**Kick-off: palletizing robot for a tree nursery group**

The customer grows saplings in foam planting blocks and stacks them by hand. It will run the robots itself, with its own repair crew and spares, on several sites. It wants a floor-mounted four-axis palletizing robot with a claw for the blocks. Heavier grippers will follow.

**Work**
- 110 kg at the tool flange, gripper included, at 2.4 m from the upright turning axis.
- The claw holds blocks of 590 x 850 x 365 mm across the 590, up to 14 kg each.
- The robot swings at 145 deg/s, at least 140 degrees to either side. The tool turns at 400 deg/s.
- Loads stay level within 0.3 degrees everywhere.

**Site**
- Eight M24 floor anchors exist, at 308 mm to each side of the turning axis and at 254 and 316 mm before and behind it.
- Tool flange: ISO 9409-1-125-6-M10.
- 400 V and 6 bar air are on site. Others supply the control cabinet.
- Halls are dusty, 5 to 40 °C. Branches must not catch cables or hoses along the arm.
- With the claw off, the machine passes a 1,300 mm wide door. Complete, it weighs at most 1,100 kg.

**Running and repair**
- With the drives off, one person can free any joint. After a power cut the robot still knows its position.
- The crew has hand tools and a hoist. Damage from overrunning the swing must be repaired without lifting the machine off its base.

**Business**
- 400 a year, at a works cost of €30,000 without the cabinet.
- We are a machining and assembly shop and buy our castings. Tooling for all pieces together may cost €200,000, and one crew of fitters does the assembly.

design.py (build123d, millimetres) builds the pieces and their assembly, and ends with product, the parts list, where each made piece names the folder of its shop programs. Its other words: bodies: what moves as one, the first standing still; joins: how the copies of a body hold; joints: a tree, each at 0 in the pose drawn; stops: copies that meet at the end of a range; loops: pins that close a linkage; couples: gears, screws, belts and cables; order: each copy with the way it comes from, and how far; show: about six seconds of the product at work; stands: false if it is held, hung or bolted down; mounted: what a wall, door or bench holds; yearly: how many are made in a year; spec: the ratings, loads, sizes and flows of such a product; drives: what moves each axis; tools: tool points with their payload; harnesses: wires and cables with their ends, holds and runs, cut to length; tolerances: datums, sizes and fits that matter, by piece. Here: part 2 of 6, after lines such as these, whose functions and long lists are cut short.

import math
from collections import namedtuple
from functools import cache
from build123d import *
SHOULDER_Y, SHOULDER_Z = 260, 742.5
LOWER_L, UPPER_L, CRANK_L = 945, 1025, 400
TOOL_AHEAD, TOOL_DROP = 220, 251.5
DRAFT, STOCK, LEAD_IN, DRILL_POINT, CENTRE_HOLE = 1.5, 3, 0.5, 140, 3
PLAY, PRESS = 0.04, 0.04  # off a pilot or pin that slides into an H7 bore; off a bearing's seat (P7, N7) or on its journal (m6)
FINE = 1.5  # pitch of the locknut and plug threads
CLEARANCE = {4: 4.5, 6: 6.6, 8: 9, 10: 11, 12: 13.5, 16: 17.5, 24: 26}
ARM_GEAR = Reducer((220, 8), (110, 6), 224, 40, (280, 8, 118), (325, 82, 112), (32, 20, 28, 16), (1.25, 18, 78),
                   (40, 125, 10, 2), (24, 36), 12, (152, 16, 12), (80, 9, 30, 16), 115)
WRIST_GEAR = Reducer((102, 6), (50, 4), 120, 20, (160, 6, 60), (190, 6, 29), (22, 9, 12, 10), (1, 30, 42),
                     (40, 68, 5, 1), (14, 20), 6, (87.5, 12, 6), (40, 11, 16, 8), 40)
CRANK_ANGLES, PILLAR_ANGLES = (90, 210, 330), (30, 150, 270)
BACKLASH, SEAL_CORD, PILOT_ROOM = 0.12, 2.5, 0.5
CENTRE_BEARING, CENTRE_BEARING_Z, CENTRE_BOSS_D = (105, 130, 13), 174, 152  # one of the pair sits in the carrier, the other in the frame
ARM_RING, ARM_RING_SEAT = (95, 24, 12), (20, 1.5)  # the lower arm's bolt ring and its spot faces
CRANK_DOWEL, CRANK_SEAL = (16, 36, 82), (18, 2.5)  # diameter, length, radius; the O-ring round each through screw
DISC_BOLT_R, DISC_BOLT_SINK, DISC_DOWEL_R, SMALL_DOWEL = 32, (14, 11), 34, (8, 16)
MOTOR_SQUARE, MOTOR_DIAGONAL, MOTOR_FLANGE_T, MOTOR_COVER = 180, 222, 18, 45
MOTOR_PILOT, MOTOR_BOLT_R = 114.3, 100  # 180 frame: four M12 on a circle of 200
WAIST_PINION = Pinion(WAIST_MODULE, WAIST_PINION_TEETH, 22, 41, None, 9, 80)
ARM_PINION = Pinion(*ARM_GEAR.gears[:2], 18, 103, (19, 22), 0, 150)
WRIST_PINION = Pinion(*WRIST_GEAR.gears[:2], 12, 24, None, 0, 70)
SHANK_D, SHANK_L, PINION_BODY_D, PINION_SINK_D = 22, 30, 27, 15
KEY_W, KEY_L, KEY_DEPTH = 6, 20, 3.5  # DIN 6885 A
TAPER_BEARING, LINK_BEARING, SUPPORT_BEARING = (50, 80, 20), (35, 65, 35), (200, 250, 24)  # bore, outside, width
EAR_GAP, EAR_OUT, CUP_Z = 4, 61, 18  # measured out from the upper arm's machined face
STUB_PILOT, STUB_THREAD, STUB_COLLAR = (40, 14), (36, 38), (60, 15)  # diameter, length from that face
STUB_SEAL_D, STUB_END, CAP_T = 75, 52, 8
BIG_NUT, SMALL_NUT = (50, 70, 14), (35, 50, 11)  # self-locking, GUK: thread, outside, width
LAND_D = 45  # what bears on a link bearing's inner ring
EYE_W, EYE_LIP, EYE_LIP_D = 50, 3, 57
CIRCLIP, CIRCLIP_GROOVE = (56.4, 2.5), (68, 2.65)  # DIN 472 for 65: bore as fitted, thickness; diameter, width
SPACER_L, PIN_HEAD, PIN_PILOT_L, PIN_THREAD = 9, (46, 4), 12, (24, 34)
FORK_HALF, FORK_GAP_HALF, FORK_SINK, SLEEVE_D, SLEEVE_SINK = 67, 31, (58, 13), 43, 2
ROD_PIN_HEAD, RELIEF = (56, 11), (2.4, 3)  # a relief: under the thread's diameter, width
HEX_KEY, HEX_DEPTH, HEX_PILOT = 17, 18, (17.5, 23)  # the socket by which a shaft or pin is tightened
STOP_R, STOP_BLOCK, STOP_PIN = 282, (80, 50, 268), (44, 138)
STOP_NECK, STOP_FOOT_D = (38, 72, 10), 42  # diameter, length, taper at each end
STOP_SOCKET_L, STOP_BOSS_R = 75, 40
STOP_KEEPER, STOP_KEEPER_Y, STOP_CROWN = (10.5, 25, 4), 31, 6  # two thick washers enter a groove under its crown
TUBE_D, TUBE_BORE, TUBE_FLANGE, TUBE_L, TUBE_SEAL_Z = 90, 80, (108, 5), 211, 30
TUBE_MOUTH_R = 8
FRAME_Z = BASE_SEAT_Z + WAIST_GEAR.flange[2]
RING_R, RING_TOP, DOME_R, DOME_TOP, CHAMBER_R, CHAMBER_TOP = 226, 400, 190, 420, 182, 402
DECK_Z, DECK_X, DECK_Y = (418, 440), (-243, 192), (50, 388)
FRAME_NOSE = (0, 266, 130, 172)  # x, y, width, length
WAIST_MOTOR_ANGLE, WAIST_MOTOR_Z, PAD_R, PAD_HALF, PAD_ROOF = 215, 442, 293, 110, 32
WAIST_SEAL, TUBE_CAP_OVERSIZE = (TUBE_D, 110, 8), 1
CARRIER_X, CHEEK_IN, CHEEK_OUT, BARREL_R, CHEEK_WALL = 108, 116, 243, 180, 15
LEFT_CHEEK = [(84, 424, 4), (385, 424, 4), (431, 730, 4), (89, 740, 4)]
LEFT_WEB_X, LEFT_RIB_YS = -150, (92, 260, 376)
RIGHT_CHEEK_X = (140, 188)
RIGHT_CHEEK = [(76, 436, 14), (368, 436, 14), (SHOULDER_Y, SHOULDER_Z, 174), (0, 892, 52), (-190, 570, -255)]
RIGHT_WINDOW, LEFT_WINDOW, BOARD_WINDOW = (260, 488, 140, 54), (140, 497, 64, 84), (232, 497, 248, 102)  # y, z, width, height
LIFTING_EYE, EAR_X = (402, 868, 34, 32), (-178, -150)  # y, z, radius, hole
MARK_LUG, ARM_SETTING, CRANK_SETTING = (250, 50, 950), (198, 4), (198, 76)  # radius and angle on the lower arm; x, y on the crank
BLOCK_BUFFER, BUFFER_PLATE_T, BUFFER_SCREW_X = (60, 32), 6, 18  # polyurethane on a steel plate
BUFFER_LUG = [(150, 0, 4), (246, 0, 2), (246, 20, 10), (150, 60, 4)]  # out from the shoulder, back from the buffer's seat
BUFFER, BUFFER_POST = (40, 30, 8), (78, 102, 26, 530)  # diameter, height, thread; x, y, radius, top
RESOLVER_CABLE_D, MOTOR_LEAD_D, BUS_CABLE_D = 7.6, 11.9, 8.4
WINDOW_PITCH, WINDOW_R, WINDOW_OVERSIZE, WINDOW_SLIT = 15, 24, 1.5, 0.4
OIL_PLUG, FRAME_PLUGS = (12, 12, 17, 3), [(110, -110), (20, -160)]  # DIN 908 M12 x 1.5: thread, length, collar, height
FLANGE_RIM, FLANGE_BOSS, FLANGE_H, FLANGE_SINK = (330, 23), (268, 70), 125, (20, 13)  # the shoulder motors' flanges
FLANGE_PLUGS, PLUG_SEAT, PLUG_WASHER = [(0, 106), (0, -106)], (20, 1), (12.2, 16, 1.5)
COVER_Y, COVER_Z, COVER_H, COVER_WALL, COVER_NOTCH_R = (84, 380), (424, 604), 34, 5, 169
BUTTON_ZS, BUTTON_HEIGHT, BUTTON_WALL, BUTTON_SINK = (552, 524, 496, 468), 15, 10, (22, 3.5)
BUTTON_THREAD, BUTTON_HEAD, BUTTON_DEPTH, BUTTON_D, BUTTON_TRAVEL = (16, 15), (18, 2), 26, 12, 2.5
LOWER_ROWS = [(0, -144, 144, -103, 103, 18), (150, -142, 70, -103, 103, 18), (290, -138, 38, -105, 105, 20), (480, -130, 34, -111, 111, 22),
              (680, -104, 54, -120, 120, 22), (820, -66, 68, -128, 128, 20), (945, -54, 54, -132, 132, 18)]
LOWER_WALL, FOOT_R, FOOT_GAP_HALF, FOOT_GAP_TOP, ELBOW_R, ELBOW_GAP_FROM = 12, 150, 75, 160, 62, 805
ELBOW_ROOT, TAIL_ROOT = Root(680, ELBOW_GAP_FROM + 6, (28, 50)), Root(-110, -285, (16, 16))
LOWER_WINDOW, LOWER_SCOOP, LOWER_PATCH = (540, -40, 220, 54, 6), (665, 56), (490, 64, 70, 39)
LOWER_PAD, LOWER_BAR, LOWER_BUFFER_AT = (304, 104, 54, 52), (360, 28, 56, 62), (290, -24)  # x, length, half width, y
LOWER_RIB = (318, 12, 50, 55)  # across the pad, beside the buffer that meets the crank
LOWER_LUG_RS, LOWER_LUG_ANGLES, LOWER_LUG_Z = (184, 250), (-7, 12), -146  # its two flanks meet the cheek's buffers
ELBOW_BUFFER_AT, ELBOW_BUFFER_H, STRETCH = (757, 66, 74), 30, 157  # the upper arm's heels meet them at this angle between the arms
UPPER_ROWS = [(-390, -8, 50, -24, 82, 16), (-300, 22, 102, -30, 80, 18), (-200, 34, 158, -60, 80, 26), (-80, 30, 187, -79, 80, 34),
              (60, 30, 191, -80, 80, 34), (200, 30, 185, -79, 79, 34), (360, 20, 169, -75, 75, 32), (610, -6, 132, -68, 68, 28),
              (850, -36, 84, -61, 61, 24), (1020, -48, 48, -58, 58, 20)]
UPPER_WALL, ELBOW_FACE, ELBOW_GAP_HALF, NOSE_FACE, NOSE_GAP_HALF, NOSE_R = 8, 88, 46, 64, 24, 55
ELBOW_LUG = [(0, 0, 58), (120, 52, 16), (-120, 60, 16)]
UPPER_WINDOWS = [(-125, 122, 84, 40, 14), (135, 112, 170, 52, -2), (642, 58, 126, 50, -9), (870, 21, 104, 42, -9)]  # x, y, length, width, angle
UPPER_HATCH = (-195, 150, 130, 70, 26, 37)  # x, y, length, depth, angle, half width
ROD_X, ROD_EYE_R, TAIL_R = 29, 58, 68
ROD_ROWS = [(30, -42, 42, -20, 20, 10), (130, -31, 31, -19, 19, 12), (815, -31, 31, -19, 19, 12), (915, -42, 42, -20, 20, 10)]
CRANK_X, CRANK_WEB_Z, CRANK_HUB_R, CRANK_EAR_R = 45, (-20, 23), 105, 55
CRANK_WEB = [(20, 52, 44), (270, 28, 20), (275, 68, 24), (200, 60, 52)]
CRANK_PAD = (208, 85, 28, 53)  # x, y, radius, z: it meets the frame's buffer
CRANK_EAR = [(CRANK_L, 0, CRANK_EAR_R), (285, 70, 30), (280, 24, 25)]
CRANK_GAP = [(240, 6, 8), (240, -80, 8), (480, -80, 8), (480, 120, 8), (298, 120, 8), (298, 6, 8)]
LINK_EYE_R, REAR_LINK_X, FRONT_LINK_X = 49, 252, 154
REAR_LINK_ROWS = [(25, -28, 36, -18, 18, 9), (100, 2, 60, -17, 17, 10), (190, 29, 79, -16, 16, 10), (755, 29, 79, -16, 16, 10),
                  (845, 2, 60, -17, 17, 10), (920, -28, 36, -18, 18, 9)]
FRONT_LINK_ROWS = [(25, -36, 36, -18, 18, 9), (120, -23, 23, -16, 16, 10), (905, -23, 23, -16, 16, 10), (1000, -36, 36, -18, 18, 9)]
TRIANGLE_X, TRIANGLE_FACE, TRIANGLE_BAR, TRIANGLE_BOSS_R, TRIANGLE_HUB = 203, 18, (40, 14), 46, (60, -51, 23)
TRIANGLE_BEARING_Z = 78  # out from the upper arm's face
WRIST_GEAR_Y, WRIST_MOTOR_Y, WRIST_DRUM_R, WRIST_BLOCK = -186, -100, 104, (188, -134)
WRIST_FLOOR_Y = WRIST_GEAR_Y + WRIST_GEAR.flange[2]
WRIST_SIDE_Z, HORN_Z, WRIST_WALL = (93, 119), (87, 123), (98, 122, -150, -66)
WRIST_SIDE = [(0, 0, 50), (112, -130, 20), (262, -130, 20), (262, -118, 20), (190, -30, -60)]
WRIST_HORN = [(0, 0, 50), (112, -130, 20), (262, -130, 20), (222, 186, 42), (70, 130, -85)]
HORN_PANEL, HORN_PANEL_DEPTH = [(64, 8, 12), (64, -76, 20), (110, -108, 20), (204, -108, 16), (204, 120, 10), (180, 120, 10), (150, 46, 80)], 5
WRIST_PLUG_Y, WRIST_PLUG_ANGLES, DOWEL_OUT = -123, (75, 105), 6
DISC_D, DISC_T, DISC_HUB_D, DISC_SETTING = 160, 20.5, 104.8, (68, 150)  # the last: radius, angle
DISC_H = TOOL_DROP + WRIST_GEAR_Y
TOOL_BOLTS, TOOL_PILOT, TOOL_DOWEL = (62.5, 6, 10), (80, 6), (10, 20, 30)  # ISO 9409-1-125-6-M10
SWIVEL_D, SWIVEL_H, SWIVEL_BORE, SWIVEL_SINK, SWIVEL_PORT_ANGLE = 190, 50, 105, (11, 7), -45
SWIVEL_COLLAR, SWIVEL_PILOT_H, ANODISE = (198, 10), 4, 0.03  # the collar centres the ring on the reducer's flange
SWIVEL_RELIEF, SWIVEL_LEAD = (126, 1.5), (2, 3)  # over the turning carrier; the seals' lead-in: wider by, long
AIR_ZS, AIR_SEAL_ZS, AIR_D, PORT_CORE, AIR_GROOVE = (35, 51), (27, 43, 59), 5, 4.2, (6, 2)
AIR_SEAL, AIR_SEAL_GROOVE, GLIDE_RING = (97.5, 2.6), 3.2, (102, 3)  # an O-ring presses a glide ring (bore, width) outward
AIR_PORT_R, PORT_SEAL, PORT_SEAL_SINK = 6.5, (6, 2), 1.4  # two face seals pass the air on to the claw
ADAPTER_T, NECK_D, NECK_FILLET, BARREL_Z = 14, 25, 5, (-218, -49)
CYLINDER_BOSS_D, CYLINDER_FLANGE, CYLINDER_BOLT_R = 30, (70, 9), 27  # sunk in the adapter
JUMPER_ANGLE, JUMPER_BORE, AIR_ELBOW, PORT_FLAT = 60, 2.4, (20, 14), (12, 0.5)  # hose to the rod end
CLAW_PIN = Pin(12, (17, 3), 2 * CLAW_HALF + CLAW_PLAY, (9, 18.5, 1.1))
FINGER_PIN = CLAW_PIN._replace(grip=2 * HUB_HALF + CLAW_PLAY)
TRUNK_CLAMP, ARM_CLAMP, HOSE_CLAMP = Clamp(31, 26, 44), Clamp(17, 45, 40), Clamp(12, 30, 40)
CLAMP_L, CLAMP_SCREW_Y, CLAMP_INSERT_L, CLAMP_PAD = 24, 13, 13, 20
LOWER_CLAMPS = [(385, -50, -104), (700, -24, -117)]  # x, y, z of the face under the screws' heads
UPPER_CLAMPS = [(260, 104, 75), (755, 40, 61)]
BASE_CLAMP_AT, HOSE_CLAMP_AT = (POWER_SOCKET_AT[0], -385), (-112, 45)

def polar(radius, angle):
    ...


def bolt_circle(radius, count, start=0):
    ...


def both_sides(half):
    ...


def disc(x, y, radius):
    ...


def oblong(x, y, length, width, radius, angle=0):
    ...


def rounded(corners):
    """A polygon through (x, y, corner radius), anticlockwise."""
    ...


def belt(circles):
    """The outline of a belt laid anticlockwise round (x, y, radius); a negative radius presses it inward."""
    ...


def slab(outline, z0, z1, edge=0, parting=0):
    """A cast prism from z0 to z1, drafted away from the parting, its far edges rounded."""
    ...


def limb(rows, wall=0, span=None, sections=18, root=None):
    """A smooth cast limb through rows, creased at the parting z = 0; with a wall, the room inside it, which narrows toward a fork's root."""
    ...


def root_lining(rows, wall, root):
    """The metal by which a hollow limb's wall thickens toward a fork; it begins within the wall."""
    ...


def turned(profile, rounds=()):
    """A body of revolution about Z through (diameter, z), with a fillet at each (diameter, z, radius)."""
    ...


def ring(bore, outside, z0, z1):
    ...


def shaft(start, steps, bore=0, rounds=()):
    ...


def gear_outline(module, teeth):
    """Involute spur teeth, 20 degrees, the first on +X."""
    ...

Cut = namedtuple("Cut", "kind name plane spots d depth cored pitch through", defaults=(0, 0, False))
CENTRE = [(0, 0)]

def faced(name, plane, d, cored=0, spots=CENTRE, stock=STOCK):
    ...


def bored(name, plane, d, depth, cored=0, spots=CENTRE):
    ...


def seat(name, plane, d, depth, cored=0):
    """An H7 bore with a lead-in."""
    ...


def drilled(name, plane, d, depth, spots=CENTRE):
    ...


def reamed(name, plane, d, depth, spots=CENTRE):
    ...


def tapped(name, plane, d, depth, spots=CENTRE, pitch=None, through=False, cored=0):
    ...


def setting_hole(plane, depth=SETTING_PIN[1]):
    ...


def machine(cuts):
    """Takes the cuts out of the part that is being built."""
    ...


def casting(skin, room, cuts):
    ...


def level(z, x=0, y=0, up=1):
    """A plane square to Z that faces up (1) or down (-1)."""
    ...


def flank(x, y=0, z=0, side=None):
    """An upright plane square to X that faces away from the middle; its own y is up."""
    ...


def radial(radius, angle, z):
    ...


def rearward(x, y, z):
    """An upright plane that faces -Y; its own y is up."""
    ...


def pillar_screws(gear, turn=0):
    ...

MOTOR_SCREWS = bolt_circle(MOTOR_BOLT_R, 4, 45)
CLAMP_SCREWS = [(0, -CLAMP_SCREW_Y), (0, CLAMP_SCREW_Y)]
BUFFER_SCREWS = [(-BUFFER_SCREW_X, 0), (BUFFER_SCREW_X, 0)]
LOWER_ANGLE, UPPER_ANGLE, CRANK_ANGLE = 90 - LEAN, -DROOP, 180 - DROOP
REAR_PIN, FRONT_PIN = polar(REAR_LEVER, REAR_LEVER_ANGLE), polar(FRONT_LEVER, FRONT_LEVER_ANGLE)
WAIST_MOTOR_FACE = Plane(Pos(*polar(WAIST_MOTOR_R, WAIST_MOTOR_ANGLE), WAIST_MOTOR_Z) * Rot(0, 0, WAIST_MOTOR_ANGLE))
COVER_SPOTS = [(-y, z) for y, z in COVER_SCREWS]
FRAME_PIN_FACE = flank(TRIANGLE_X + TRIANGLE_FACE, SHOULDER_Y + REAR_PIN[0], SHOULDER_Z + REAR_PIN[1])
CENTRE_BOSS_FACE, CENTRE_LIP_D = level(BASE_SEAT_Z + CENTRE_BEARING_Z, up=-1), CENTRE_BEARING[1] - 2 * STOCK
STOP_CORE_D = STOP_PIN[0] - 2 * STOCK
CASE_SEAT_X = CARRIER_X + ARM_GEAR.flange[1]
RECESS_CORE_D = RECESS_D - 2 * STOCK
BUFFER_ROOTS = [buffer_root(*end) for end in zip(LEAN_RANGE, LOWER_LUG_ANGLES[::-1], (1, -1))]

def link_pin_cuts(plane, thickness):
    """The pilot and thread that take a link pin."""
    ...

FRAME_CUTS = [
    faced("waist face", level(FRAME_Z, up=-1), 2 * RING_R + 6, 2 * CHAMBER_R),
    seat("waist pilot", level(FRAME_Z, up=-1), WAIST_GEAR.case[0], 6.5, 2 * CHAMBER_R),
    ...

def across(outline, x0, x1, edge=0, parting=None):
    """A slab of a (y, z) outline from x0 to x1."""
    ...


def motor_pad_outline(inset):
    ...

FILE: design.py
@cache
def frame_skin():
    rear_pin = FRAME_PIN_FACE.origin
    with BuildPart() as skin:
        # turntable, motor pad, deck and the nose that carries the stop pin
        add(slab(disc(0, 0, RING_R), FRAME_Z - STOCK, RING_TOP, parting=RING_TOP))
        add(slab(disc(0, 0, DOME_R), RING_TOP, DOME_TOP, 5))
        add(slab(motor_pad_outline(0), FRAME_Z + 1, WAIST_MOTOR_Z - 1, 3, RING_TOP))
        add(WAIST_MOTOR_FACE.location * slab(oblong(0, 0, MOTOR_SQUARE + 2, MOTOR_SQUARE + 2, 40), -2, STOCK, parting=-2))
        add(slab(oblong(sum(DECK_X) / 2, sum(DECK_Y) / 2, DECK_X[1] - DECK_X[0] - 2, DECK_Y[1] - DECK_Y[0], 14), *DECK_Z, 3))
        add(slab(oblong(*FRAME_NOSE, 24), FRAME_Z + 8, DECK_Z[0] + 2, parting=RING_TOP))
        add(slab(disc(0, STOP_R, STOP_BOSS_R), FRAME_Z - STOCK, DECK_Z[0] + 2, parting=RING_TOP))
        add(slab(disc(*BUFFER_POST[:3]), DECK_Z[0] + 2, BUFFER_POST[3], 2))
        # left cheek: a box under its barrel, with ribs, lifting eye, setting lug and buffer lugs
        add(across(disc(SHOULDER_Y, SHOULDER_Z, BARREL_R), -CHEEK_OUT, -CHEEK_IN, 4))
        add(across(rounded(LEFT_CHEEK), -CHEEK_OUT, LEFT_WEB_X + CHEEK_WALL))
        for y in LEFT_RIB_YS:
            top = SHOULDER_Z - math.sqrt((BARREL_R - 10) ** 2 - (y - SHOULDER_Y) ** 2)
            add(across(oblong(y, (top + 430) / 2, 13, top - 430, 4), LEFT_WEB_X + 5, -CHEEK_IN - 6, parting=LEFT_WEB_X))
        add(across(belt([LIFTING_EYE[:3], (340, 860, 26), (404, 780, 24)]), *EAR_X, 4))
        add(across(oblong(MARK_LUG[0], MARK_LUG[2] - 20, MARK_LUG[1], 40, 8), *EAR_X, 3))
        for root in BUFFER_ROOTS:
            side = Plane(Pos(EAR_X[0], 0) * root.location * Rot(-90, 0, 0))
            extrude(side * rounded(BUFFER_LUG), -CHEEK_IN - EAR_X[0], dir=(1, 0, 0))
        # right cheek: a plate whose horn carries the rear link
        add(across(disc(SHOULDER_Y, SHOULDER_Z, BARREL_R), CHEEK_IN, CHEEK_OUT, 4, sum(RIGHT_CHEEK_X) / 2))
        add(across(belt(RIGHT_CHEEK), *RIGHT_CHEEK_X, 5))
        add(across(oblong(112, 545, 18, 230, 6), CHEEK_IN - 6, RIGHT_CHEEK_X[0] + 5, parting=CHEEK_OUT))
        add(across(disc(rear_pin.Y, rear_pin.Z, 38), RIGHT_CHEEK_X[1] - 5, rear_pin.X + STOCK, parting=0))
    return skin.part


@cache
def frame_room():
    with BuildPart() as room:
        # the waist gears' oil chamber
        add(ring(0, 2 * CHAMBER_R, FRAME_Z - STOCK, CHAMBER_TOP - 10))
        add(turned([(0, CHAMBER_TOP - 10), (2 * CHAMBER_R, CHAMBER_TOP - 10), (2 * CHAMBER_R - 20, CHAMBER_TOP), (0, CHAMBER_TOP)]))
        boss_z = CENTRE_BOSS_FACE.origin.Z
        add(ring(0, CENTRE_BOSS_D, boss_z, CHAMBER_TOP), mode=Mode.SUBTRACT)
        add(ring(0, CENTRE_LIP_D, boss_z, boss_z + CENTRE_BEARING[2] + 2))
        add(ring(0, TUBE_D + 8, boss_z, DECK_Z[1] + 1))
        add(ring(0, WAIST_SEAL[1] + 30, DOME_TOP, DECK_Z[1] + 1))
        extrude(Pos(0, 0, FRAME_Z + 11) * motor_pad_outline(16), WAIST_MOTOR_Z - PAD_ROOF - FRAME_Z - 11)
        add(WAIST_MOTOR_FACE.location * ring(0, MOTOR_PILOT - 2 * STOCK, -PAD_ROOF - 4, STOCK))
        add(Pos(0, STOP_R) * ring(0, STOP_CORE_D, FRAME_Z - STOCK, DECK_Z[1] + 1))
        for side in (-1, 1):
            step = CASE_SEAT_X + STOCK
            cored = ARM_GEAR.case[0] - 2 * STOCK
            bore = turned([(0, CHEEK_IN - 8), (cored, CHEEK_IN - 8), (cored, step), (RECESS_CORE_D, step), (RECESS_CORE_D, CHEEK_OUT + 1),
                           (0, CHEEK_OUT + 1)])
            add(flank(0, SHOULDER_Y, SHOULDER_Z, side).location * bore)
        # the board's room in the left cheek
        with BuildSketch(Plane.YZ.offset(LEFT_WEB_X)):
            add(rounded([(100, DECK_Z[1] + 2, 8), (371, DECK_Z[1] + 2, 8), (412, 710, 8), (104, 710, 8)]))
            add(disc(SHOULDER_Y, SHOULDER_Z, BARREL_R + 2), mode=Mode.SUBTRACT)
        extrude(amount=-(CHEEK_OUT + LEFT_WEB_X - CHEEK_WALL - 3))
        extrude(Plane.YZ.offset(-CHEEK_OUT - 1) * oblong(*BOARD_WINDOW, 10), 2 * CHEEK_WALL)
        extrude(Plane.YZ.offset(LEFT_WEB_X - 1) * oblong(*LEFT_WINDOW, WINDOW_R), CHEEK_WALL + 2)
        extrude(Plane.YZ.offset(RIGHT_CHEEK_X[0] - 1) * oblong(*RIGHT_WINDOW, 22), RIGHT_CHEEK_X[1] - RIGHT_CHEEK_X[0] + 2)
        extrude(Plane.YZ.offset(EAR_X[0] - 1) * disc(*LIFTING_EYE[:2], LIFTING_EYE[3] / 2), EAR_X[1] - EAR_X[0] + 2)
    return room.part


def make_frame():
    return casting(frame_skin(), frame_room(), FRAME_CUTS)


# ================================================================ motor flange and board cover
FLANGE_ROOM_D, CAST_RIM_D = FLANGE_BOSS[0] - 28, FLANGE_RIM[0] + 2 * STOCK
MOTOR_FLANGE_CUTS = [
    faced("reducer face", level(0, up=-1), CAST_RIM_D + 6, FLANGE_ROOM_D - 4),
    Cut("journal", "rim", level(0, up=-1), CENTRE, FLANGE_RIM[0], FLANGE_RIM[1] + 1, CAST_RIM_D + 2),
    seat("reducer pilot", level(0, up=-1), ARM_GEAR.case[0], 6.5, FLANGE_ROOM_D - 4),
    faced("motor face", level(FLANGE_H), 246, MOTOR_PILOT - 4 * STOCK),
    seat("motor pilot", level(FLANGE_H), MOTOR_PILOT, 8, MOTOR_PILOT - 4 * STOCK),
    tapped("motor screws", level(FLANGE_H), 12, 26, MOTOR_SCREWS),
    drilled("rim screws", level(0, up=-1), CLEARANCE[12], FLANGE_RIM[1] + 1, bolt_circle(*ARM_GEAR.bolts[:2])),
    bored("rim screw heads", level(FLANGE_RIM[1]), *FLANGE_SINK, CLEARANCE[12], bolt_circle(*ARM_GEAR.bolts[:2])),
    tapped("oil plugs", level(FLANGE_BOSS[1]), OIL_PLUG[0], 16, FLANGE_PLUGS, FINE, True),
    bored("oil plug seats", level(FLANGE_BOSS[1]), *PLUG_SEAT, OIL_PLUG[0] - FINE, FLANGE_PLUGS),
]


@cache
def motor_flange_skin():
    with BuildPart() as skin:
        add(slab(disc(0, 0, CAST_RIM_D / 2), -STOCK, FLANGE_RIM[1], parting=-STOCK))
        add(slab(disc(0, 0, FLANGE_BOSS[0] / 2), FLANGE_RIM[1], FLANGE_BOSS[1], 4))
        add(slab(oblong(0, 0, MOTOR_SQUARE + 3, MOTOR_SQUARE + 3, 26), FLANGE_BOSS[1], FLANGE_H + STOCK))
    return skin.part


@cache
def motor_flange_room():
    """Room for the reducer's gears and their oil"""
    with BuildPart() as room:
        add(slab(disc(0, 0, FLANGE_ROOM_D / 2), -STOCK, FLANGE_BOSS[1] - 15, 5, -STOCK))
        add(turned([(0, 50), (150, 50), (146, 100), (MOTOR_PILOT - 8, 112), (MOTOR_PILOT - 10, FLANGE_H + 25), (0, FLANGE_H + 25)]))
    return room.part


def make_motor_flange():
    return casting(motor_flange_skin(), motor_flange_room(), MOTOR_FLANGE_CUTS)


COVER_SINK, GROMMET = 8, (38, 41, 46)  # groove, inner and outer lip
GROMMET_HOLES = {"motor 2": ((7, 0), MOTOR_LEAD_D), "resolver 2": ((-8, 0), RESOLVER_CABLE_D)}
BUTTON_FACE, BUTTON_SPOTS = flank(-COVER_Y[1], 0, BUTTON_HEIGHT), [(-z, 0) for z in BUTTON_ZS]
BUTTON_CUTS = [bored("button guards", BUTTON_FACE, *BUTTON_SINK, spots=BUTTON_SPOTS),
               bored("buttons", BUTTON_FACE, BUTTON_THREAD[0] + 0.2, BUTTON_WALL + 1, spots=BUTTON_SPOTS)]
BOARD_COVER_CUTS = [
    faced("joint face", level(0, -sum(COVER_Y) / 2, sum(COVER_Z) / 2, -1), 350),
    drilled("screws", level(COVER_H), CLEARANCE[6], COVER_H + 1, COVER_SPOTS),
    bored("screw heads", level(COVER_H), 11, COVER_SINK, CLEARANCE[6], COVER_SPOTS),
    bored("grommet", level(COVER_H, -LEFT_WINDOW[0], LEFT_WINDOW[1]), GROMMET[0], COVER_WALL + 1),
]


def cover_outline(inset=0):
    with BuildSketch() as outline:
        with Locations((-sum(COVER_Y) / 2, sum(COVER_Z) / 2)):
            Rectangle(COVER_Y[1] - COVER_Y[0] - 2 * inset, COVER_Z[1] - COVER_Z[0] - 2 * inset)
        add(disc(-SHOULDER_Y, SHOULDER_Z, COVER_NOTCH_R + inset), mode=Mode.SUBTRACT)
        fillet(outline.vertices(), 13 - inset)
    return outline.face()


@cache
def board_cover_skin():
    return slab(cover_outline(), -STOCK, COVER_H, 3, -STOCK)


def board_cover_room():
    with BuildPart() as room:
        add(slab(cover_outline(COVER_WALL), -STOCK, COVER_H - COVER_WALL, 3, -STOCK))
        for x, y in COVER_SPOTS:
            add(slab(disc(x, y, 11), -STOCK, COVER_H - 4, parting=COVER_H), mode=Mode.SUBTRACT)
        with Locations((-COVER_Y[1], sum(COVER_Z) / 2)):
            Box(2 * BUTTON_WALL, COVER_Z[1] - COVER_Z[0], 2 * COVER_H, mode=Mode.SUBTRACT)
    return room.part


def make_board_cover():
    return casting(board_cover_skin(), board_cover_room(), BOARD_COVER_CUTS + BUTTON_CUTS)


# ================================================================ lower arm
def ear_cuts(plane):
    """Seats for a taper bearing and its seal, from the ear's outer face."""
    cored = STUB_SEAL_D - 4 * STOCK
    return [faced("ear", plane, 2 * ELBOW_R + 6, cored),
            seat("bearing seat", plane, TAPER_BEARING[1] - PRESS, EAR_OUT - CUP_Z, cored),
            seat("seal seat", plane.offset(CUP_Z - EAR_OUT), STUB_SEAL_D, CUP_Z - EAR_GAP + 1, cored)]


def clamp_cuts(clamps):
    planes = [level(z, x, y, math.copysign(1, z)) for x, y, z in clamps]
    return [cut for plane in planes for cut in (faced("clamp screw heads", plane, 14, spots=CLAMP_SCREWS, stock=6),
                                                drilled("clamp screws", plane, CLEARANCE[6], CLAMP_PAD + 1, CLAMP_SCREWS))]


def clamp_pads(clamps):
    """Flat pads inside an arm's wall"""
    return [level(z, x, y, -math.copysign(1, z)).location * slab(oblong(0, 0, CLAMP_L + 6, ARM_CLAMP.width + 8, 6), 0, CLAMP_PAD) for x, y, z in clamps]


def cored_bore(x, y, d, z0, z1):
    return slab(disc(x, y, d / 2 - 2), z0, z1)


LOWER_BUFFER_FACE = Plane((LOWER_BUFFER_AT[0], LOWER_PAD[3] - 3, LOWER_BUFFER_AT[1]), x_dir=(1, 0, 0), z_dir=(0, 1, 0))
SUPPORT_LIP_D = SUPPORT_BEARING[1] - 8
ARM_RING_SCREWS, ARM_RING_Z = bolt_circle(*ARM_RING[:2], -LOWER_ANGLE), -FOOT_GAP_HALF - ARM_RING_SEAT[1]
ELBOW_BUFFER_SEATS = [Plane((*ELBOW_BUFFER_AT[:2], side * ELBOW_BUFFER_AT[2]), x_dir=(1, 0, 0), z_dir=(0, 1, 0)) for side in (-1, 1)]
LOWER_ARM_CUTS = [
    faced("carrier face", level(-CARRIER_X, up=-1), 2 * FOOT_R + 4, 96),
    seat("carrier pilot", level(-CARRIER_X, up=-1), ARM_GEAR.spigot[0], 7, 96),
    drilled("carrier screws", level(-CARRIER_X, up=-1), CLEARANCE[ARM_RING[2]], CARRIER_X - FOOT_GAP_HALF + 1, [(x, -y) for x, y in ARM_RING_SCREWS]),
    setting_hole(level(LOWER_LUG_Z, *polar(*ARM_SETTING), -1)),
    *ear_cuts(level(-ELBOW_FACE - EAR_OUT, LOWER_L, up=-1)),
    *clamp_cuts(LOWER_CLAMPS),
    faced("support ring", level(CARRIER_X), 2 * FOOT_R + 4, SUPPORT_LIP_D - 12),
    seat("support bearing", level(CARRIER_X), SUPPORT_BEARING[1] - PRESS, SUPPORT_BEARING[2], SUPPORT_LIP_D - 12),
    bored("carrier screw heads", level(-FOOT_GAP_HALF), *ARM_RING_SEAT, CLEARANCE[ARM_RING[2]], ARM_RING_SCREWS),
    *ear_cuts(level(ELBOW_FACE + EAR_OUT, LOWER_L)),
    faced("buffer pad", LOWER_BUFFER_FACE, 70, stock=LOWER_RIB[3] - LOWER_BUFFER_FACE.origin.Y),
    tapped("buffer", LOWER_BUFFER_FACE, 6, 12, BUFFER_SCREWS),
    *[cut for plane in ELBOW_BUFFER_SEATS for cut in (faced("elbow buffer pad", plane, 76), tapped("elbow buffer", plane, 6, 11.5, BUFFER_SCREWS))],
]


@cache
def lower_arm_skin():
    with BuildPart() as skin:
        add(limb(LOWER_ROWS))
        add(slab(disc(0, 0, FOOT_R), -CARRIER_X - STOCK, CARRIER_X + STOCK))
        add(slab(disc(LOWER_L, 0, ELBOW_R + 2), -ELBOW_FACE - EAR_OUT - STOCK, ELBOW_FACE + EAR_OUT + STOCK, 6))
        for x, length, half, y in (LOWER_PAD, LOWER_BAR):
            add(slab(oblong(x, y - 20, length, 40, 8), -half, half, 4))
        x, length, half, y = LOWER_RIB
        add(slab(oblong(x, y - 10, length, 20, 3), 0, half))
        x, length, half, y = LOWER_PATCH
        outline = rounded(both_sides([(length / 2 - 6, -half, 25), (length / 2, 0, 100), (length / 2 - 6, half, 25)]))
        add(slab(oblong(x, y - 12, length + 20, 24, 4), -half - 2, half + 2) & extrude(rearward(x, y, 0) * outline, 24, mode=Mode.PRIVATE))
        x, y, z = ELBOW_BUFFER_AT
        half = z + BLOCK_BUFFER[1] / 2
        add(slab(oblong(x, y + STOCK - 14, BLOCK_BUFFER[0] + 14, 28, 6), -half, half))
        (inner, outer), (ahead, behind) = LOWER_LUG_RS, LOWER_LUG_ANGLES
        add(slab(rounded([(*polar(*corner), 8) for corner in ((inner, ahead), (outer, ahead), (outer, behind), (inner, behind))]), LOWER_LUG_Z, 0))
    return skin.part


@cache
def lower_arm_room():
    gap_half = ELBOW_FACE + EAR_GAP
    with BuildPart() as room:
        add(limb(LOWER_ROWS, LOWER_WALL, (FOOT_GAP_TOP - 10, ELBOW_ROOT.end)))
        add(root_lining(LOWER_ROWS, LOWER_WALL, ELBOW_ROOT), mode=Mode.SUBTRACT)
        add(clamp_pads(LOWER_CLAMPS), mode=Mode.SUBTRACT)
        # the two forks, the scoop in the back and the side windows
        add(slab(oblong(FOOT_GAP_TOP - 180, 0, 360, 400, 30), -FOOT_GAP_HALF, FOOT_GAP_HALF, 20))
        add(slab(oblong(ELBOW_GAP_FROM + 120, 0, 240, 240, 30), -gap_half, gap_half, 14))
        add(slab(oblong(LOWER_SCOOP[0] + 110, 60, 220, 130, 50), -LOWER_SCOOP[1], LOWER_SCOOP[1], 44))
        x, y, length, width, angle = LOWER_WINDOW
        add(slab(oblong(x, y, length + 6, width + 6, 22, angle), -150, 150))
        add(cored_bore(0, 0, ARM_GEAR.spigot[0], -140, 0))
        add(cored_bore(0, 0, SUPPORT_LIP_D + 4, 0, 140))
        add(cored_bore(LOWER_L, 0, STUB_SEAL_D + 2, -180, 180))
    return room.part


def make_lower_arm():
    return casting(lower_arm_skin(), lower_arm_room(), LOWER_ARM_CUTS)


# ================================================================ upper arm and crank
def fork_cuts(x, z):
    """Both ears of a drive rod fork whose middle lies at z, bored in line: the pin is clamped to the left one and slides in the right."""
    right, left = level(z + FORK_HALF, x), level(z - FORK_HALF, x, up=-1)
    cored, ear_t, inside = LINK_BEARING[0] - 4 * STOCK, FORK_HALF - FORK_SINK[1] - FORK_GAP_HALF, level(z - FORK_GAP_HALF, x)
    return [faced("fork ear", left, 2 * TAIL_R + 6, cored), bored("nut recess", left, *FORK_SINK, cored),
            faced("fork ear", right, 2 * TAIL_R + 6, cored), bored("head recess", right, *FORK_SINK, cored),
            seat("near bore", right.offset(-FORK_SINK[1]), LAND_D, ear_t + 1, cored), bored("sleeve seat", inside, SLEEVE_D + 1, SLEEVE_SINK, cored),
            Cut("in line", "far bore", inside, CENTRE, LINK_BEARING[0], ear_t + 1, cored)]


def stub_cuts(plane, thickness):
    """The face, pilot and thread that take a stub shaft."""
    cored = STUB_THREAD[0] - 4 * STOCK
    return [faced("shaft boss", plane, 2 * NOSE_R + 6, cored),
            seat("shaft pilot", plane, STUB_PILOT[0], STUB_PILOT[1] + 1, cored),
            tapped("shaft thread", plane.offset(-STUB_PILOT[1] - 1), STUB_THREAD[0], thickness - STUB_PILOT[1], pitch=FINE, through=True, cored=cored)]


UPPER_ARM_CUTS = [
    *[cut for side in (-1, 1) for cut in stub_cuts(level(side * ELBOW_FACE, up=side), ELBOW_FACE - ELBOW_GAP_HALF)],
    *[cut for side in (-1, 1) for cut in stub_cuts(level(side * NOSE_FACE, UPPER_L, up=side), NOSE_FACE - NOSE_GAP_HALF)],
    *fork_cuts(-CRANK_L, ROD_X),
    *clamp_cuts(UPPER_CLAMPS),
]


def heel_outline():
    """A rib behind the elbow's lug whose sole lies flat on a buffer when the arms are stretched"""
    x, y, _ = ELBOW_BUFFER_AT
    sole = [Vector(x + side * (BLOCK_BUFFER[0] / 2 + 4) - LOWER_L, y + ELBOW_BUFFER_H).rotate(Axis.Z, 180 - STRETCH) for side in (-1, 1)]
    lug_x, lug_y, lug_r = ELBOW_LUG[-1]
    return rounded([*[(end.X, end.Y, 6) for end in sole], (lug_x, lug_y - lug_r + 2, 6), (lug_x, lug_y + lug_r - 2, 6), (sole[0].X + 14, lug_y + lug_r - 2, 6)])

@cache
def upper_arm_skin():
    with BuildPart() as skin:
        add(limb(UPPER_ROWS, sections=26))
        add(slab(belt(ELBOW_LUG), 3 - ELBOW_FACE, ELBOW_FACE - 3, 6))
        add([slab(heel_outline(), *sorted((side * ELBOW_GAP_HALF, side * (ELBOW_FACE - 4))), 3) for side in (-1, 1)])
        add(slab(disc(0, 0, 46), -ELBOW_FACE - STOCK, ELBOW_FACE + STOCK))
        add(slab(disc(UPPER_L, 0, NOSE_R), -NOSE_FACE - STOCK, NOSE_FACE + STOCK, 6))
        add(slab(disc(-CRANK_L, 0, TAIL_R), ROD_X - FORK_HALF - STOCK, ROD_X + FORK_HALF + STOCK, 6))
    return skin.part


@cache
def upper_arm_room():
    with BuildPart() as room:
        add(limb(UPPER_ROWS, UPPER_WALL, (TAIL_ROOT.end, UPPER_L - 62), 24))
        add(root_lining(UPPER_ROWS, UPPER_WALL, TAIL_ROOT), mode=Mode.SUBTRACT)
        add(clamp_pads(UPPER_CLAMPS), mode=Mode.SUBTRACT)
        # the cables pass between the elbow's lugs and through the forked nose
        add(slab(oblong(0, -10, 300, 160, 20), -ELBOW_GAP_HALF, ELBOW_GAP_HALF, 10))
        add(slab(oblong(UPPER_L, 0, 180, 190, 20), -NOSE_GAP_HALF, NOSE_GAP_HALF, 8))
        add(slab(disc(-CRANK_L, -4, TAIL_R + 22), ROD_X - FORK_GAP_HALF, ROD_X + FORK_GAP_HALF))
        add([slab(oblong(x, y, length + 4, width + 4, width / 2 - 2, angle), -115, 115) for x, y, length, width, angle in UPPER_WINDOWS])
        x, y, length, depth, angle, half = UPPER_HATCH
        add(slab(oblong(x, y, length, depth, 18, angle), 6 - half, 6 + half, 12))
        add([cored_bore(0, 0, STUB_THREAD[0] - 1, -120, 120), cored_bore(UPPER_L, 0, STUB_THREAD[0] - 1, -100, 100),
             cored_bore(-CRANK_L, 0, LINK_BEARING[0], -70, 130)])
    return room.part


def make_upper_arm():
    return casting(upper_arm_skin(), upper_arm_room(), UPPER_ARM_CUTS)


CRANK_FACE = level(CARRIER_X - CRANK_X)
CRANK_FORK_Z, CRANK_HUB_Z = ROD_X - CRANK_X, CRANK_WEB_Z[0] - 3
CRANK_DOWELS = [polar(CRANK_DOWEL[2], angle - CRANK_ANGLE) for angle in CRANK_ANGLES]
CRANK_CUTS = [
    *fork_cuts(CRANK_L, CRANK_FORK_Z),
    faced("carrier face", CRANK_FACE, 2 * CRANK_HUB_R + 6, 96),
    Cut("journal", "support bearing", CRANK_FACE, CENTRE, SUPPORT_BEARING[0] + PRESS, SUPPORT_BEARING[2], 2 * CRANK_HUB_R + 6),
    seat("carrier pilot", CRANK_FACE, ARM_GEAR.spigot[0], 7, 96),
    tapped("carrier screws", CRANK_FACE, 16, 32, pillar_screws(ARM_GEAR, -CRANK_ANGLE)),
    reamed("carrier dowels", CRANK_FACE, CRANK_DOWEL[0], CRANK_FACE.origin.Z - CRANK_HUB_Z + 1, CRANK_DOWELS),
    setting_hole(level(CRANK_PAD[3], *CRANK_SETTING)),
]


@cache
def crank_skin():
    with BuildPart() as skin:
        add(slab(disc(0, 0, CRANK_HUB_R), CRANK_HUB_Z, CRANK_FACE.origin.Z + STOCK, 3))
        add(slab(belt(CRANK_WEB), *CRANK_WEB_Z, 6))
        add(slab(disc(*CRANK_PAD[:3]), 0, CRANK_PAD[3], 3))
        add(slab(belt(CRANK_EAR), CRANK_FORK_Z - FORK_HALF + 2, CRANK_FORK_Z + FORK_HALF - 2, 5))
        add(slab(disc(CRANK_L, 0, CRANK_EAR_R - 10), CRANK_FORK_Z - FORK_HALF - STOCK, CRANK_FORK_Z + FORK_HALF + STOCK))
    return skin.part


@cache
def crank_room():
    with BuildPart() as room:
        add(slab(rounded(CRANK_GAP), CRANK_FORK_Z - FORK_GAP_HALF, CRANK_FORK_Z + FORK_GAP_HALF))
        add(cored_bore(CRANK_L, 0, LINK_BEARING[0], -115, 85))
        add(cored_bore(0, 0, ARM_GEAR.spigot[0], -55, 95))
    return room.part


def make_crank():
    return casting(crank_skin(), crank_room(), CRANK_CUTS)


# ================================================================ drive rod, levelling links and triangle
def link_bearing_cuts(mouth, depth):
    """The tight seat of a link bearing, and the groove of the circlip before it."""
    bore = LINK_BEARING[1] - PRESS
    return [seat("bearing seat", mouth, bore, depth, EYE_LIP_D - 2 * STOCK),
            Cut("groove", "circlip groove", mouth.offset(LINK_BEARING[2] + CIRCLIP_GROOVE[1] - depth), CENTRE, *CIRCLIP_GROOVE, bore)]


def eye_cuts(x, up, radius=LINK_EYE_R):
    """An eye that takes a link bearing from one side, against a lip."""
    mouth, back, cored = level(up * EYE_W / 2, x, up=up), level(-up * EYE_W / 2, x, up=-up), EYE_LIP_D - 2 * STOCK
    return [faced("eye back", back, 2 * radius, cored), bored("lip", back, EYE_LIP_D, EYE_LIP + 1, cored),
            faced("eye", mouth, 2 * radius, cored), *link_bearing_cuts(mouth, EYE_W - EYE_LIP)]


def link_skin(rows, length, eye_r):
    with BuildPart() as skin:
        add(limb(rows, sections=24))
        for x in (0, length):
            add(slab(disc(x, 0, eye_r), -EYE_W / 2 - STOCK, EYE_W / 2 + STOCK, 6))
    return skin.part


def link_room(length):
    with BuildPart() as room:
        for x in (0, length):
            add(cored_bore(x, 0, EYE_LIP_D, -50, 50))
    return room.part


DRIVE_ROD_CUTS = eye_cuts(0, 1, ROD_EYE_R) + eye_cuts(LOWER_L, 1, ROD_EYE_R)
REAR_LINK_CUTS = eye_cuts(0, 1) + eye_cuts(LOWER_L, 1)
FRONT_LINK_CUTS = eye_cuts(0, -1) + eye_cuts(UPPER_L, 1)


def make_drive_rod():
    return casting(link_skin(ROD_ROWS, LOWER_L, ROD_EYE_R), link_room(LOWER_L), DRIVE_ROD_CUTS)


def make_rear_link():
    return casting(link_skin(REAR_LINK_ROWS, LOWER_L, LINK_EYE_R), link_room(LOWER_L), REAR_LINK_CUTS)


def make_front_link():
    return casting(link_skin(FRONT_LINK_ROWS, UPPER_L, LINK_EYE_R), link_room(UPPER_L), FRONT_LINK_CUTS)


TRIANGLE_SEAT_DEPTH = TRIANGLE_X + TRIANGLE_HUB[2] - ELBOW_FACE - TRIANGLE_BEARING_Z
TRIANGLE_CUTS = [
    *[faced("pin boss", level(up * TRIANGLE_FACE, *pin, up), 2 * TRIANGLE_BOSS_R + 6) for up in (-1, 1) for pin in (REAR_PIN, FRONT_PIN)],
    *link_pin_cuts(level(-TRIANGLE_FACE, *FRONT_PIN, -1), 2 * TRIANGLE_FACE + STOCK),
    *link_pin_cuts(level(TRIANGLE_FACE, *REAR_PIN), 2 * TRIANGLE_FACE),
    faced("hub", level(TRIANGLE_HUB[2]), 2 * TRIANGLE_HUB[0] + 6, EYE_LIP_D - 6),
    *link_bearing_cuts(level(TRIANGLE_HUB[2]), TRIANGLE_SEAT_DEPTH),
]


@cache
def triangle_skin():
    width, half = TRIANGLE_BAR
    radius, z0, z1 = TRIANGLE_HUB
    corners = [(0, 0), FRONT_PIN, REAR_PIN]
    with BuildPart() as skin:
        add(slab(disc(0, 0, radius), z0, z1 + STOCK, 6))
        for pin in corners[1:]:
            add(slab(disc(*pin, TRIANGLE_BOSS_R), -TRIANGLE_FACE - STOCK, TRIANGLE_FACE + STOCK, 5))
        for a, b in zip(corners, corners[1:] + corners[:1]):
            add(slab(belt([(*a, width / 2), (*b, width / 2)]), -half, half, 8))
    return skin.part


def triangle_room():
    return cored_bore(0, 0, EYE_LIP_D + 5, -80, 55)


def make_triangle():
    return casting(triangle_skin(), triangle_room(), TRIANGLE_CUTS)


# ================================================================ wrist housing
def on_tool_axis(y, up=1):
    return Plane((TOOL_AHEAD, y, 0), x_dir=(0, 0, 1), z_dir=(0, up, 0))


WRIST_BORE_DEPTH = 41
HOSE_CLAMP_FACE = Plane((WRIST_WALL[0], *HOSE_CLAMP_AT), x_dir=(0, -1, 0), z_dir=(-1, 0, 0))
WRIST_PLUGS = [Plane(on_tool_axis(WRIST_PLUG_Y).location * Rot(0, 0, angle) * flank(WRIST_DRUM_R).location) for angle in WRIST_PLUG_ANGLES]
WRIST_HOUSING_CUTS = [
    faced("reducer face", on_tool_axis(WRIST_FLOOR_Y, -1), 2 * WRIST_DRUM_R + 6, WRIST_GEAR.case[0] - 2 * STOCK),
    seat("reducer bore", on_tool_axis(WRIST_FLOOR_Y, -1), WRIST_GEAR.case[0], WRIST_BORE_DEPTH - 8, WRIST_GEAR.case[0] - 2 * STOCK),
    tapped("reducer screws", on_tool_axis(WRIST_FLOOR_Y, -1), 6, 16, bolt_circle(*WRIST_GEAR.bolts[:2])),
    faced("motor face", on_tool_axis(WRIST_MOTOR_Y), MOTOR_SQUARE - 10, MOTOR_PILOT - 2 * STOCK),
    faced("motor corners", on_tool_axis(WRIST_MOTOR_Y), 31, spots=MOTOR_SCREWS),
    seat("motor pilot", on_tool_axis(WRIST_MOTOR_Y), MOTOR_PILOT, 17, MOTOR_PILOT - 2 * STOCK),
    tapped("motor screws", on_tool_axis(WRIST_MOTOR_Y), 12, 25, MOTOR_SCREWS),
    tapped("hose clamp", HOSE_CLAMP_FACE, 6, 12, CLAMP_SCREWS),
    *ear_cuts(level(-NOSE_FACE - EAR_OUT, up=-1)),
    *ear_cuts(level(NOSE_FACE + EAR_OUT)),
    faced("horn", level(HORN_Z[1], *FRONT_PIN), 2 * LINK_EYE_R + 6),
    *link_pin_cuts(level(HORN_Z[1], *FRONT_PIN), HORN_Z[1] - HORN_Z[0]),
]
WRIST_PLUG_CUTS = [cut for plug in WRIST_PLUGS for cut in (drilled("oil way", plug, OIL_PLUG[0] - FINE, 30), tapped("oil plug", plug, OIL_PLUG[0], 14, pitch=FINE))]


@cache
def wrist_housing_skin():
    z0, z1 = WRIST_SIDE_Z
    x0, x1, y0, y1 = WRIST_WALL
    boss = (NOSE_FACE + EAR_GAP, NOSE_FACE + EAR_OUT + STOCK)
    with BuildPart() as skin:
        # gear case, with the motor's raised seat
        extrude(on_tool_axis(WRIST_FLOOR_Y - STOCK) * disc(0, 0, WRIST_DRUM_R), WRIST_MOTOR_Y - WRIST_FLOOR_Y - 4)
        extrude(on_tool_axis(WRIST_BLOCK[1] - 4) * oblong(0, 0, WRIST_BLOCK[0], WRIST_BLOCK[0], 22), WRIST_MOTOR_Y - WRIST_BLOCK[1] + 3)
        with BuildSketch(on_tool_axis(WRIST_MOTOR_Y - 1)):
            Circle(MOTOR_SQUARE / 2 - 8)
            with Locations(*MOTOR_SCREWS):
                Circle(14)
        extrude(amount=STOCK + 1)
        # back wall, side plates, pivot bosses and the horn's boss
        extrude(oblong((x0 + x1) / 2, (y0 + y1) / 2 + 3, x1 - x0, y1 - y0 - 6, 6), z0 + 2, both=True)
        add(slab(belt(WRIST_SIDE), -z1, -z0, 6))
        add(slab(belt(WRIST_HORN), z0, z1, 6))
        add(slab(rounded(HORN_PANEL), z1 - HORN_PANEL_DEPTH, z1, 4, z1), mode=Mode.SUBTRACT)
        add(slab(disc(0, 0, NOSE_R + 1), *boss, 5, z0))
        add(slab(disc(0, 0, NOSE_R + 1), -boss[1], -boss[0], 5, -z0))
        add(slab(disc(*FRONT_PIN, LINK_EYE_R - 1), HORN_Z[0], HORN_Z[1] + STOCK, 4, z0))
    return skin.part


@cache
def wrist_housing_room():
    with BuildPart() as room:
        add(on_tool_axis(WRIST_FLOOR_Y).location * ring(0, WRIST_GEAR.case[0] - 2 * STOCK, -STOCK - 1, WRIST_BORE_DEPTH))
        add(on_tool_axis(WRIST_MOTOR_Y).location * ring(0, MOTOR_PILOT - 2 * STOCK, -20, STOCK + 1))
        add(cored_bore(0, 0, STUB_SEAL_D + 2, -155, 155))
    return room.part


def make_wrist_housing():
    return casting(wrist_housing_skin(), wrist_housing_room(), WRIST_HOUSING_CUTS + WRIST_PLUG_CUTS)


# ================================================================ turned pieces: steps are (diameter, up to z)
def relief(thread, end):
    return thread - RELIEF[0], end


def socket_pilot(z):
    return [drilled("hexagon socket", level(z), *HEX_PILOT)]


def socket_shaft(start, steps):
    with BuildPart() as piece:
        add(shaft(start, steps))
        machine(socket_pilot(steps[-1][1]))
        with BuildSketch(level(steps[-1][1])):
            RegularPolygon(HEX_KEY / 2, 6, major_radius=False)
        extrude(amount=-HEX_DEPTH, mode=Mode.SUBTRACT)
    return piece.part


def pin_steps(pin):
    groove, _, thickness = pin.clip
    return [(pin.head[0], 0), (pin.d - PLAY, pin.grip), (groove, pin.grip + thickness + 0.1), (pin.d - PLAY, pin.grip + 3.5)]


def drilled_shaft(start, steps, cuts):
    with BuildPart() as piece:
        add(shaft(start, steps))
        machine(cuts)
    return piece.part


NUT_Z = CUP_Z + TAPER_BEARING[2]
STUB_STEPS = [(STUB_THREAD[0], -STUB_PILOT[1] - RELIEF[1]), relief(STUB_THREAD[0], -STUB_PILOT[1]), (STUB_PILOT[0] - PLAY, 0), STUB_COLLAR,
              (TAPER_BEARING[0], NUT_Z - RELIEF[1]), relief(BIG_NUT[0], NUT_Z), (BIG_NUT[0], STUB_END)]
TRIANGLE_NUT_Z = TRIANGLE_BEARING_Z + LINK_BEARING[2]
ELBOW_STEPS = STUB_STEPS + [(LAND_D, TRIANGLE_BEARING_Z), (LINK_BEARING[0], TRIANGLE_NUT_Z - RELIEF[1]),
                            relief(SMALL_NUT[0], TRIANGLE_NUT_Z), (SMALL_NUT[0], TRIANGLE_NUT_Z + SMALL_NUT[2] + 2)]
PIN_HEAD_Z = SPACER_L + LINK_BEARING[2]
LINK_PIN_STEPS = [(PIN_THREAD[0], -PIN_PILOT_L - RELIEF[1]), relief(PIN_THREAD[0], -PIN_PILOT_L),
                  (LINK_BEARING[0] - PLAY / 2, PIN_HEAD_Z), (PIN_HEAD[0], PIN_HEAD_Z + PIN_HEAD[1])]
FORK_SEAT_Z, EYE_BEARING_Z = FORK_HALF - FORK_SINK[1], EYE_LIP - EYE_W / 2
ROD_PIN_STEPS = [(SMALL_NUT[0], -FORK_SEAT_Z), relief(SMALL_NUT[0], RELIEF[1] - FORK_SEAT_Z),
                 (LINK_BEARING[0] - PLAY / 2, EYE_BEARING_Z + LINK_BEARING[2]), (LAND_D - PLAY, FORK_SEAT_Z + 1),
                 (ROD_PIN_HEAD[0], FORK_SEAT_Z + 1 + ROD_PIN_HEAD[1])]
SLEEVE_BORE, SLEEVE_L = LINK_BEARING[0] + PLAY, FORK_GAP_HALF + SLEEVE_SINK + EYE_BEARING_Z
KEEPER_TOP = DECK_Z[1] - FRAME_Z + STOP_KEEPER[2]
STOP_PIN_STEPS = [(STOP_FOOT_D, -STOP_NECK[2]), (STOP_PIN[0] - PLAY, KEEPER_TOP + STOP_CROWN)]
STOP_PIN_NECK = [(STOP_PIN[0], -STOP_NECK[1]), (STOP_NECK[0], STOP_NECK[2] - STOP_NECK[1]), (STOP_NECK[0], -STOP_NECK[2]), (STOP_PIN[0], 0)]
STOP_PIN_GROOVE = (2 * STOP_KEEPER_Y - STOP_KEEPER[1] - 1, KEEPER_TOP - STOP_KEEPER[2] - PILOT_ROOM, KEEPER_TOP)
TUBE_STEPS = [(TUBE_FLANGE[0] - 2 * PLAY, TUBE_FLANGE[1]), (TUBE_D, TUBE_L)]
TUBE_GROOVE = (TUBE_D + 0.2 - 1.6 * SEAL_CORD, TUBE_SEAL_Z - 1.7, TUBE_SEAL_Z + 1.7)


def make_stub_shaft():
    return socket_shaft(-STUB_THREAD[1], STUB_STEPS)


def make_elbow_shaft():
    return socket_shaft(-STUB_THREAD[1], ELBOW_STEPS)


def make_link_pin():
    return socket_shaft(-PIN_THREAD[1], LINK_PIN_STEPS)


def make_rod_pin():
    return socket_shaft(1 - FORK_HALF, ROD_PIN_STEPS)


def make_stop_pin():
    with BuildPart() as piece:
        add(shaft(-STOP_PIN[1], STOP_PIN_STEPS))
        add(turned(STOP_PIN_NECK), mode=Mode.SUBTRACT)
        add(ring(STOP_PIN_GROOVE[0], STOP_PIN[0], *STOP_PIN_GROOVE[1:]), mode=Mode.SUBTRACT)
    return piece.part


def make_link_spacer():
    return shaft(0, [(LAND_D, SPACER_L)], SLEEVE_BORE)


def make_rod_sleeve():
    return shaft(0, [(SLEEVE_D, SLEEVE_L)], SLEEVE_BORE)


def make_cable_tube():
    with BuildPart() as piece:
        add(shaft(0, TUBE_STEPS, TUBE_BORE, [(TUBE_BORE, 0, TUBE_MOUTH_R)]))
        add(ring(TUBE_GROOVE[0], TUBE_D + 1, *TUBE_GROOVE[1:]), mode=Mode.SUBTRACT)
    return piece.part


def make_claw_pin():
    return shaft(-CLAW_PIN.head[1], pin_steps(CLAW_PIN))


def make_finger_pin():
    return shaft(-FINGER_PIN.head[1], pin_steps(FINGER_PIN))


def pinion_steps(pinion):
    back = pinion.width - pinion.reach
    neck = [(pinion.neck[0], back + pinion.neck[1])] if pinion.neck else []  # the hob runs out here
    return [(pinion.module * (pinion.teeth + 2), back), *neck, (PINION_BODY_D, 0), (SHANK_D - PLAY / 2, SHANK_L)]


def motor_pinion(pinion):
    steps = pinion_steps(pinion)
    with BuildPart() as piece:
        add(shaft(-pinion.reach, steps, CLEARANCE[8]))
        with BuildSketch(level(-pinion.reach)):
            Circle(steps[0][0])
            add(gear_outline(pinion.module, pinion.teeth), mode=Mode.SUBTRACT)
        extrude(amount=pinion.width, mode=Mode.SUBTRACT)
        with BuildSketch(flank(SHANK_D / 2, 0, SHANK_L / 2)):
            SlotOverall(KEY_L, KEY_W, rotation=90)
        extrude(amount=-KEY_DEPTH, mode=Mode.SUBTRACT)
        if pinion.sink:
            machine([bored("screw head", level(-pinion.reach, up=-1), PINION_SINK_D, pinion.sink)])
    return piece.part


def make_waist_pinion():
    return motor_pinion(WAIST_PINION)


def make_arm_pinion():
    return motor_pinion(ARM_PINION)


def make_wrist_pinion():
    return motor_pinion(WRIST_PINION)


# ================================================================ turning disc and air swivel: z from the tool face
TOOL_SCREWS, TOOL_DOWEL_AT = bolt_circle(*TOOL_BOLTS[:2]), polar(TOOL_BOLTS[0], TOOL_DOWEL[2])
DISC_SCREWS = [polar(DISC_BOLT_R, angle + side) for angle in PILLAR_ANGLES for side in (-30, 0, 30)]
DISC_DOWELS = [polar(DISC_DOWEL_R, angle) for angle in CRANK_ANGLES[1:]]
AIR_PORTS, PILOT_FLOOR = bolt_circle(AIR_PORT_R, 2, JUMPER_ANGLE), level(TOOL_PILOT[1] + 1, up=-1)  # closing, opening
CYLINDER_SCREWS, CYLINDER_DOWELS = bolt_circle(CYLINDER_BOLT_R, 4, 45), bolt_circle(CYLINDER_BOLT_R, 2)


def from_below(spots):
    return [(x, -y) for x, y in spots]


DISC_STEPS = [(DISC_D, DISC_T), (DISC_HUB_D, DISC_H)]
DISC_GROOVES = [(z, AIR_GROOVE[0], DISC_HUB_D - 2 * AIR_GROOVE[1]) for z in AIR_ZS] + [(z, AIR_SEAL_GROOVE, AIR_SEAL[0]) for z in AIR_SEAL_ZS]
DISC_BORES = [seat("tool pilot", level(0, up=-1), TOOL_PILOT[0], PILOT_FLOOR.origin.Z),
              seat("carrier pilot", level(DISC_H), WRIST_GEAR.spigot[0], WRIST_GEAR.spigot[1] + PILOT_ROOM)]
DISC_HOLES = [tapped("tool screws", level(0, up=-1), TOOL_BOLTS[2], DISC_T + 1, TOOL_SCREWS, through=True),
              reamed("dowel", level(0, *TOOL_DOWEL_AT, -1), TOOL_DOWEL[0], TOOL_DOWEL[1] - DOWEL_OUT + 1),
              setting_hole(level(0, *polar(*DISC_SETTING), -1), DISC_T + 1),
              drilled("carrier screws", PILOT_FLOOR, CLEARANCE[8], DISC_H - TOOL_PILOT[1], from_below(DISC_SCREWS)),
              reamed("carrier dowels", level(DISC_H), SMALL_DOWEL[0], DISC_H - TOOL_PILOT[1], DISC_DOWELS),
              *[cut for (x, y), z in zip(AIR_PORTS, AIR_ZS) for cut in (
                  drilled("air way", radial(DISC_HUB_D / 2, 90, z), AIR_D, DISC_HUB_D / 2 - y + 1, [(-x, 0)]),
                  drilled("air port", PILOT_FLOOR, AIR_D, z - TOOL_PILOT[1], [(x, -y)]))]]
DISC_SINKS = [bored("carrier screw heads", PILOT_FLOOR, *DISC_BOLT_SINK, CLEARANCE[8], from_below(DISC_SCREWS)),
              bored("port seals", PILOT_FLOOR, PORT_SEAL[0] + 2 * PORT_SEAL[1], PORT_SEAL_SINK, AIR_D, from_below(AIR_PORTS))]
SWIVEL_TOP = DISC_H + WRIST_GEAR.flange[1]
SWIVEL_Z, SWIVEL_RIM = SWIVEL_TOP - SWIVEL_H, SWIVEL_TOP + SWIVEL_PILOT_H
SWIVEL_STEPS = [(SWIVEL_D, SWIVEL_RIM - SWIVEL_COLLAR[1]), (SWIVEL_COLLAR[0], SWIVEL_RIM)]
SWIVEL_BORES = [seat("pilot", level(SWIVEL_RIM), WRIST_GEAR.flange[0] + ANODISE, SWIVEL_PILOT_H), seat("relief", level(SWIVEL_TOP), *SWIVEL_RELIEF),
                seat("running bore", level(SWIVEL_TOP - SWIVEL_RELIEF[1]), SWIVEL_BORE, SWIVEL_H - SWIVEL_RELIEF[1])]
SWIVEL_MOUTH = [(SWIVEL_BORE + SWIVEL_LEAD[0], SWIVEL_Z), (SWIVEL_BORE, SWIVEL_Z + SWIVEL_LEAD[1])]
SWIVEL_PORTS = [radial(SWIVEL_D / 2, SWIVEL_PORT_ANGLE, z) for z in AIR_ZS]
SWIVEL_SINKS = [bored("screw heads", level(SWIVEL_Z, up=-1), *SWIVEL_SINK, CLEARANCE[6], bolt_circle(*WRIST_GEAR.bolts[:2]))]
SWIVEL_HOLES = [drilled("screws", level(SWIVEL_Z, up=-1), CLEARANCE[6], SWIVEL_H + 1, bolt_circle(*WRIST_GEAR.bolts[:2])),
                setting_hole(level(SWIVEL_Z, *polar(*DISC_SETTING), -1)),
                *[cut for port in SWIVEL_PORTS for cut in (drilled("air way", port, PORT_CORE, (SWIVEL_D - SWIVEL_BORE) / 2 + 1), tapped("fitting", port, 5, 8))]]
# the seals slide past each air way in a shallow recess
SWIVEL_RECESSES = [[(SWIVEL_BORE + wider, z + along) for wider, along in ((0, 4.5), (1, 2.5), (1, -2.5), (0, -4.5))] for z in AIR_ZS]
ADAPTER_STEPS, FLANGE_TOP = [(DISC_D, 0), (TOOL_PILOT[0] - PLAY, TOOL_PILOT[1])], CYLINDER_FLANGE[1] - ADAPTER_T
ADAPTER_BORES = [seat("flange recess", level(-ADAPTER_T, up=-1), CYLINDER_FLANGE[0] + PILOT_ROOM, CYLINDER_FLANGE[1]),
                 seat("cylinder pilot", level(FLANGE_TOP, up=-1), CYLINDER_BOSS_D, TOOL_PILOT[1] - FLANGE_TOP + 2)]
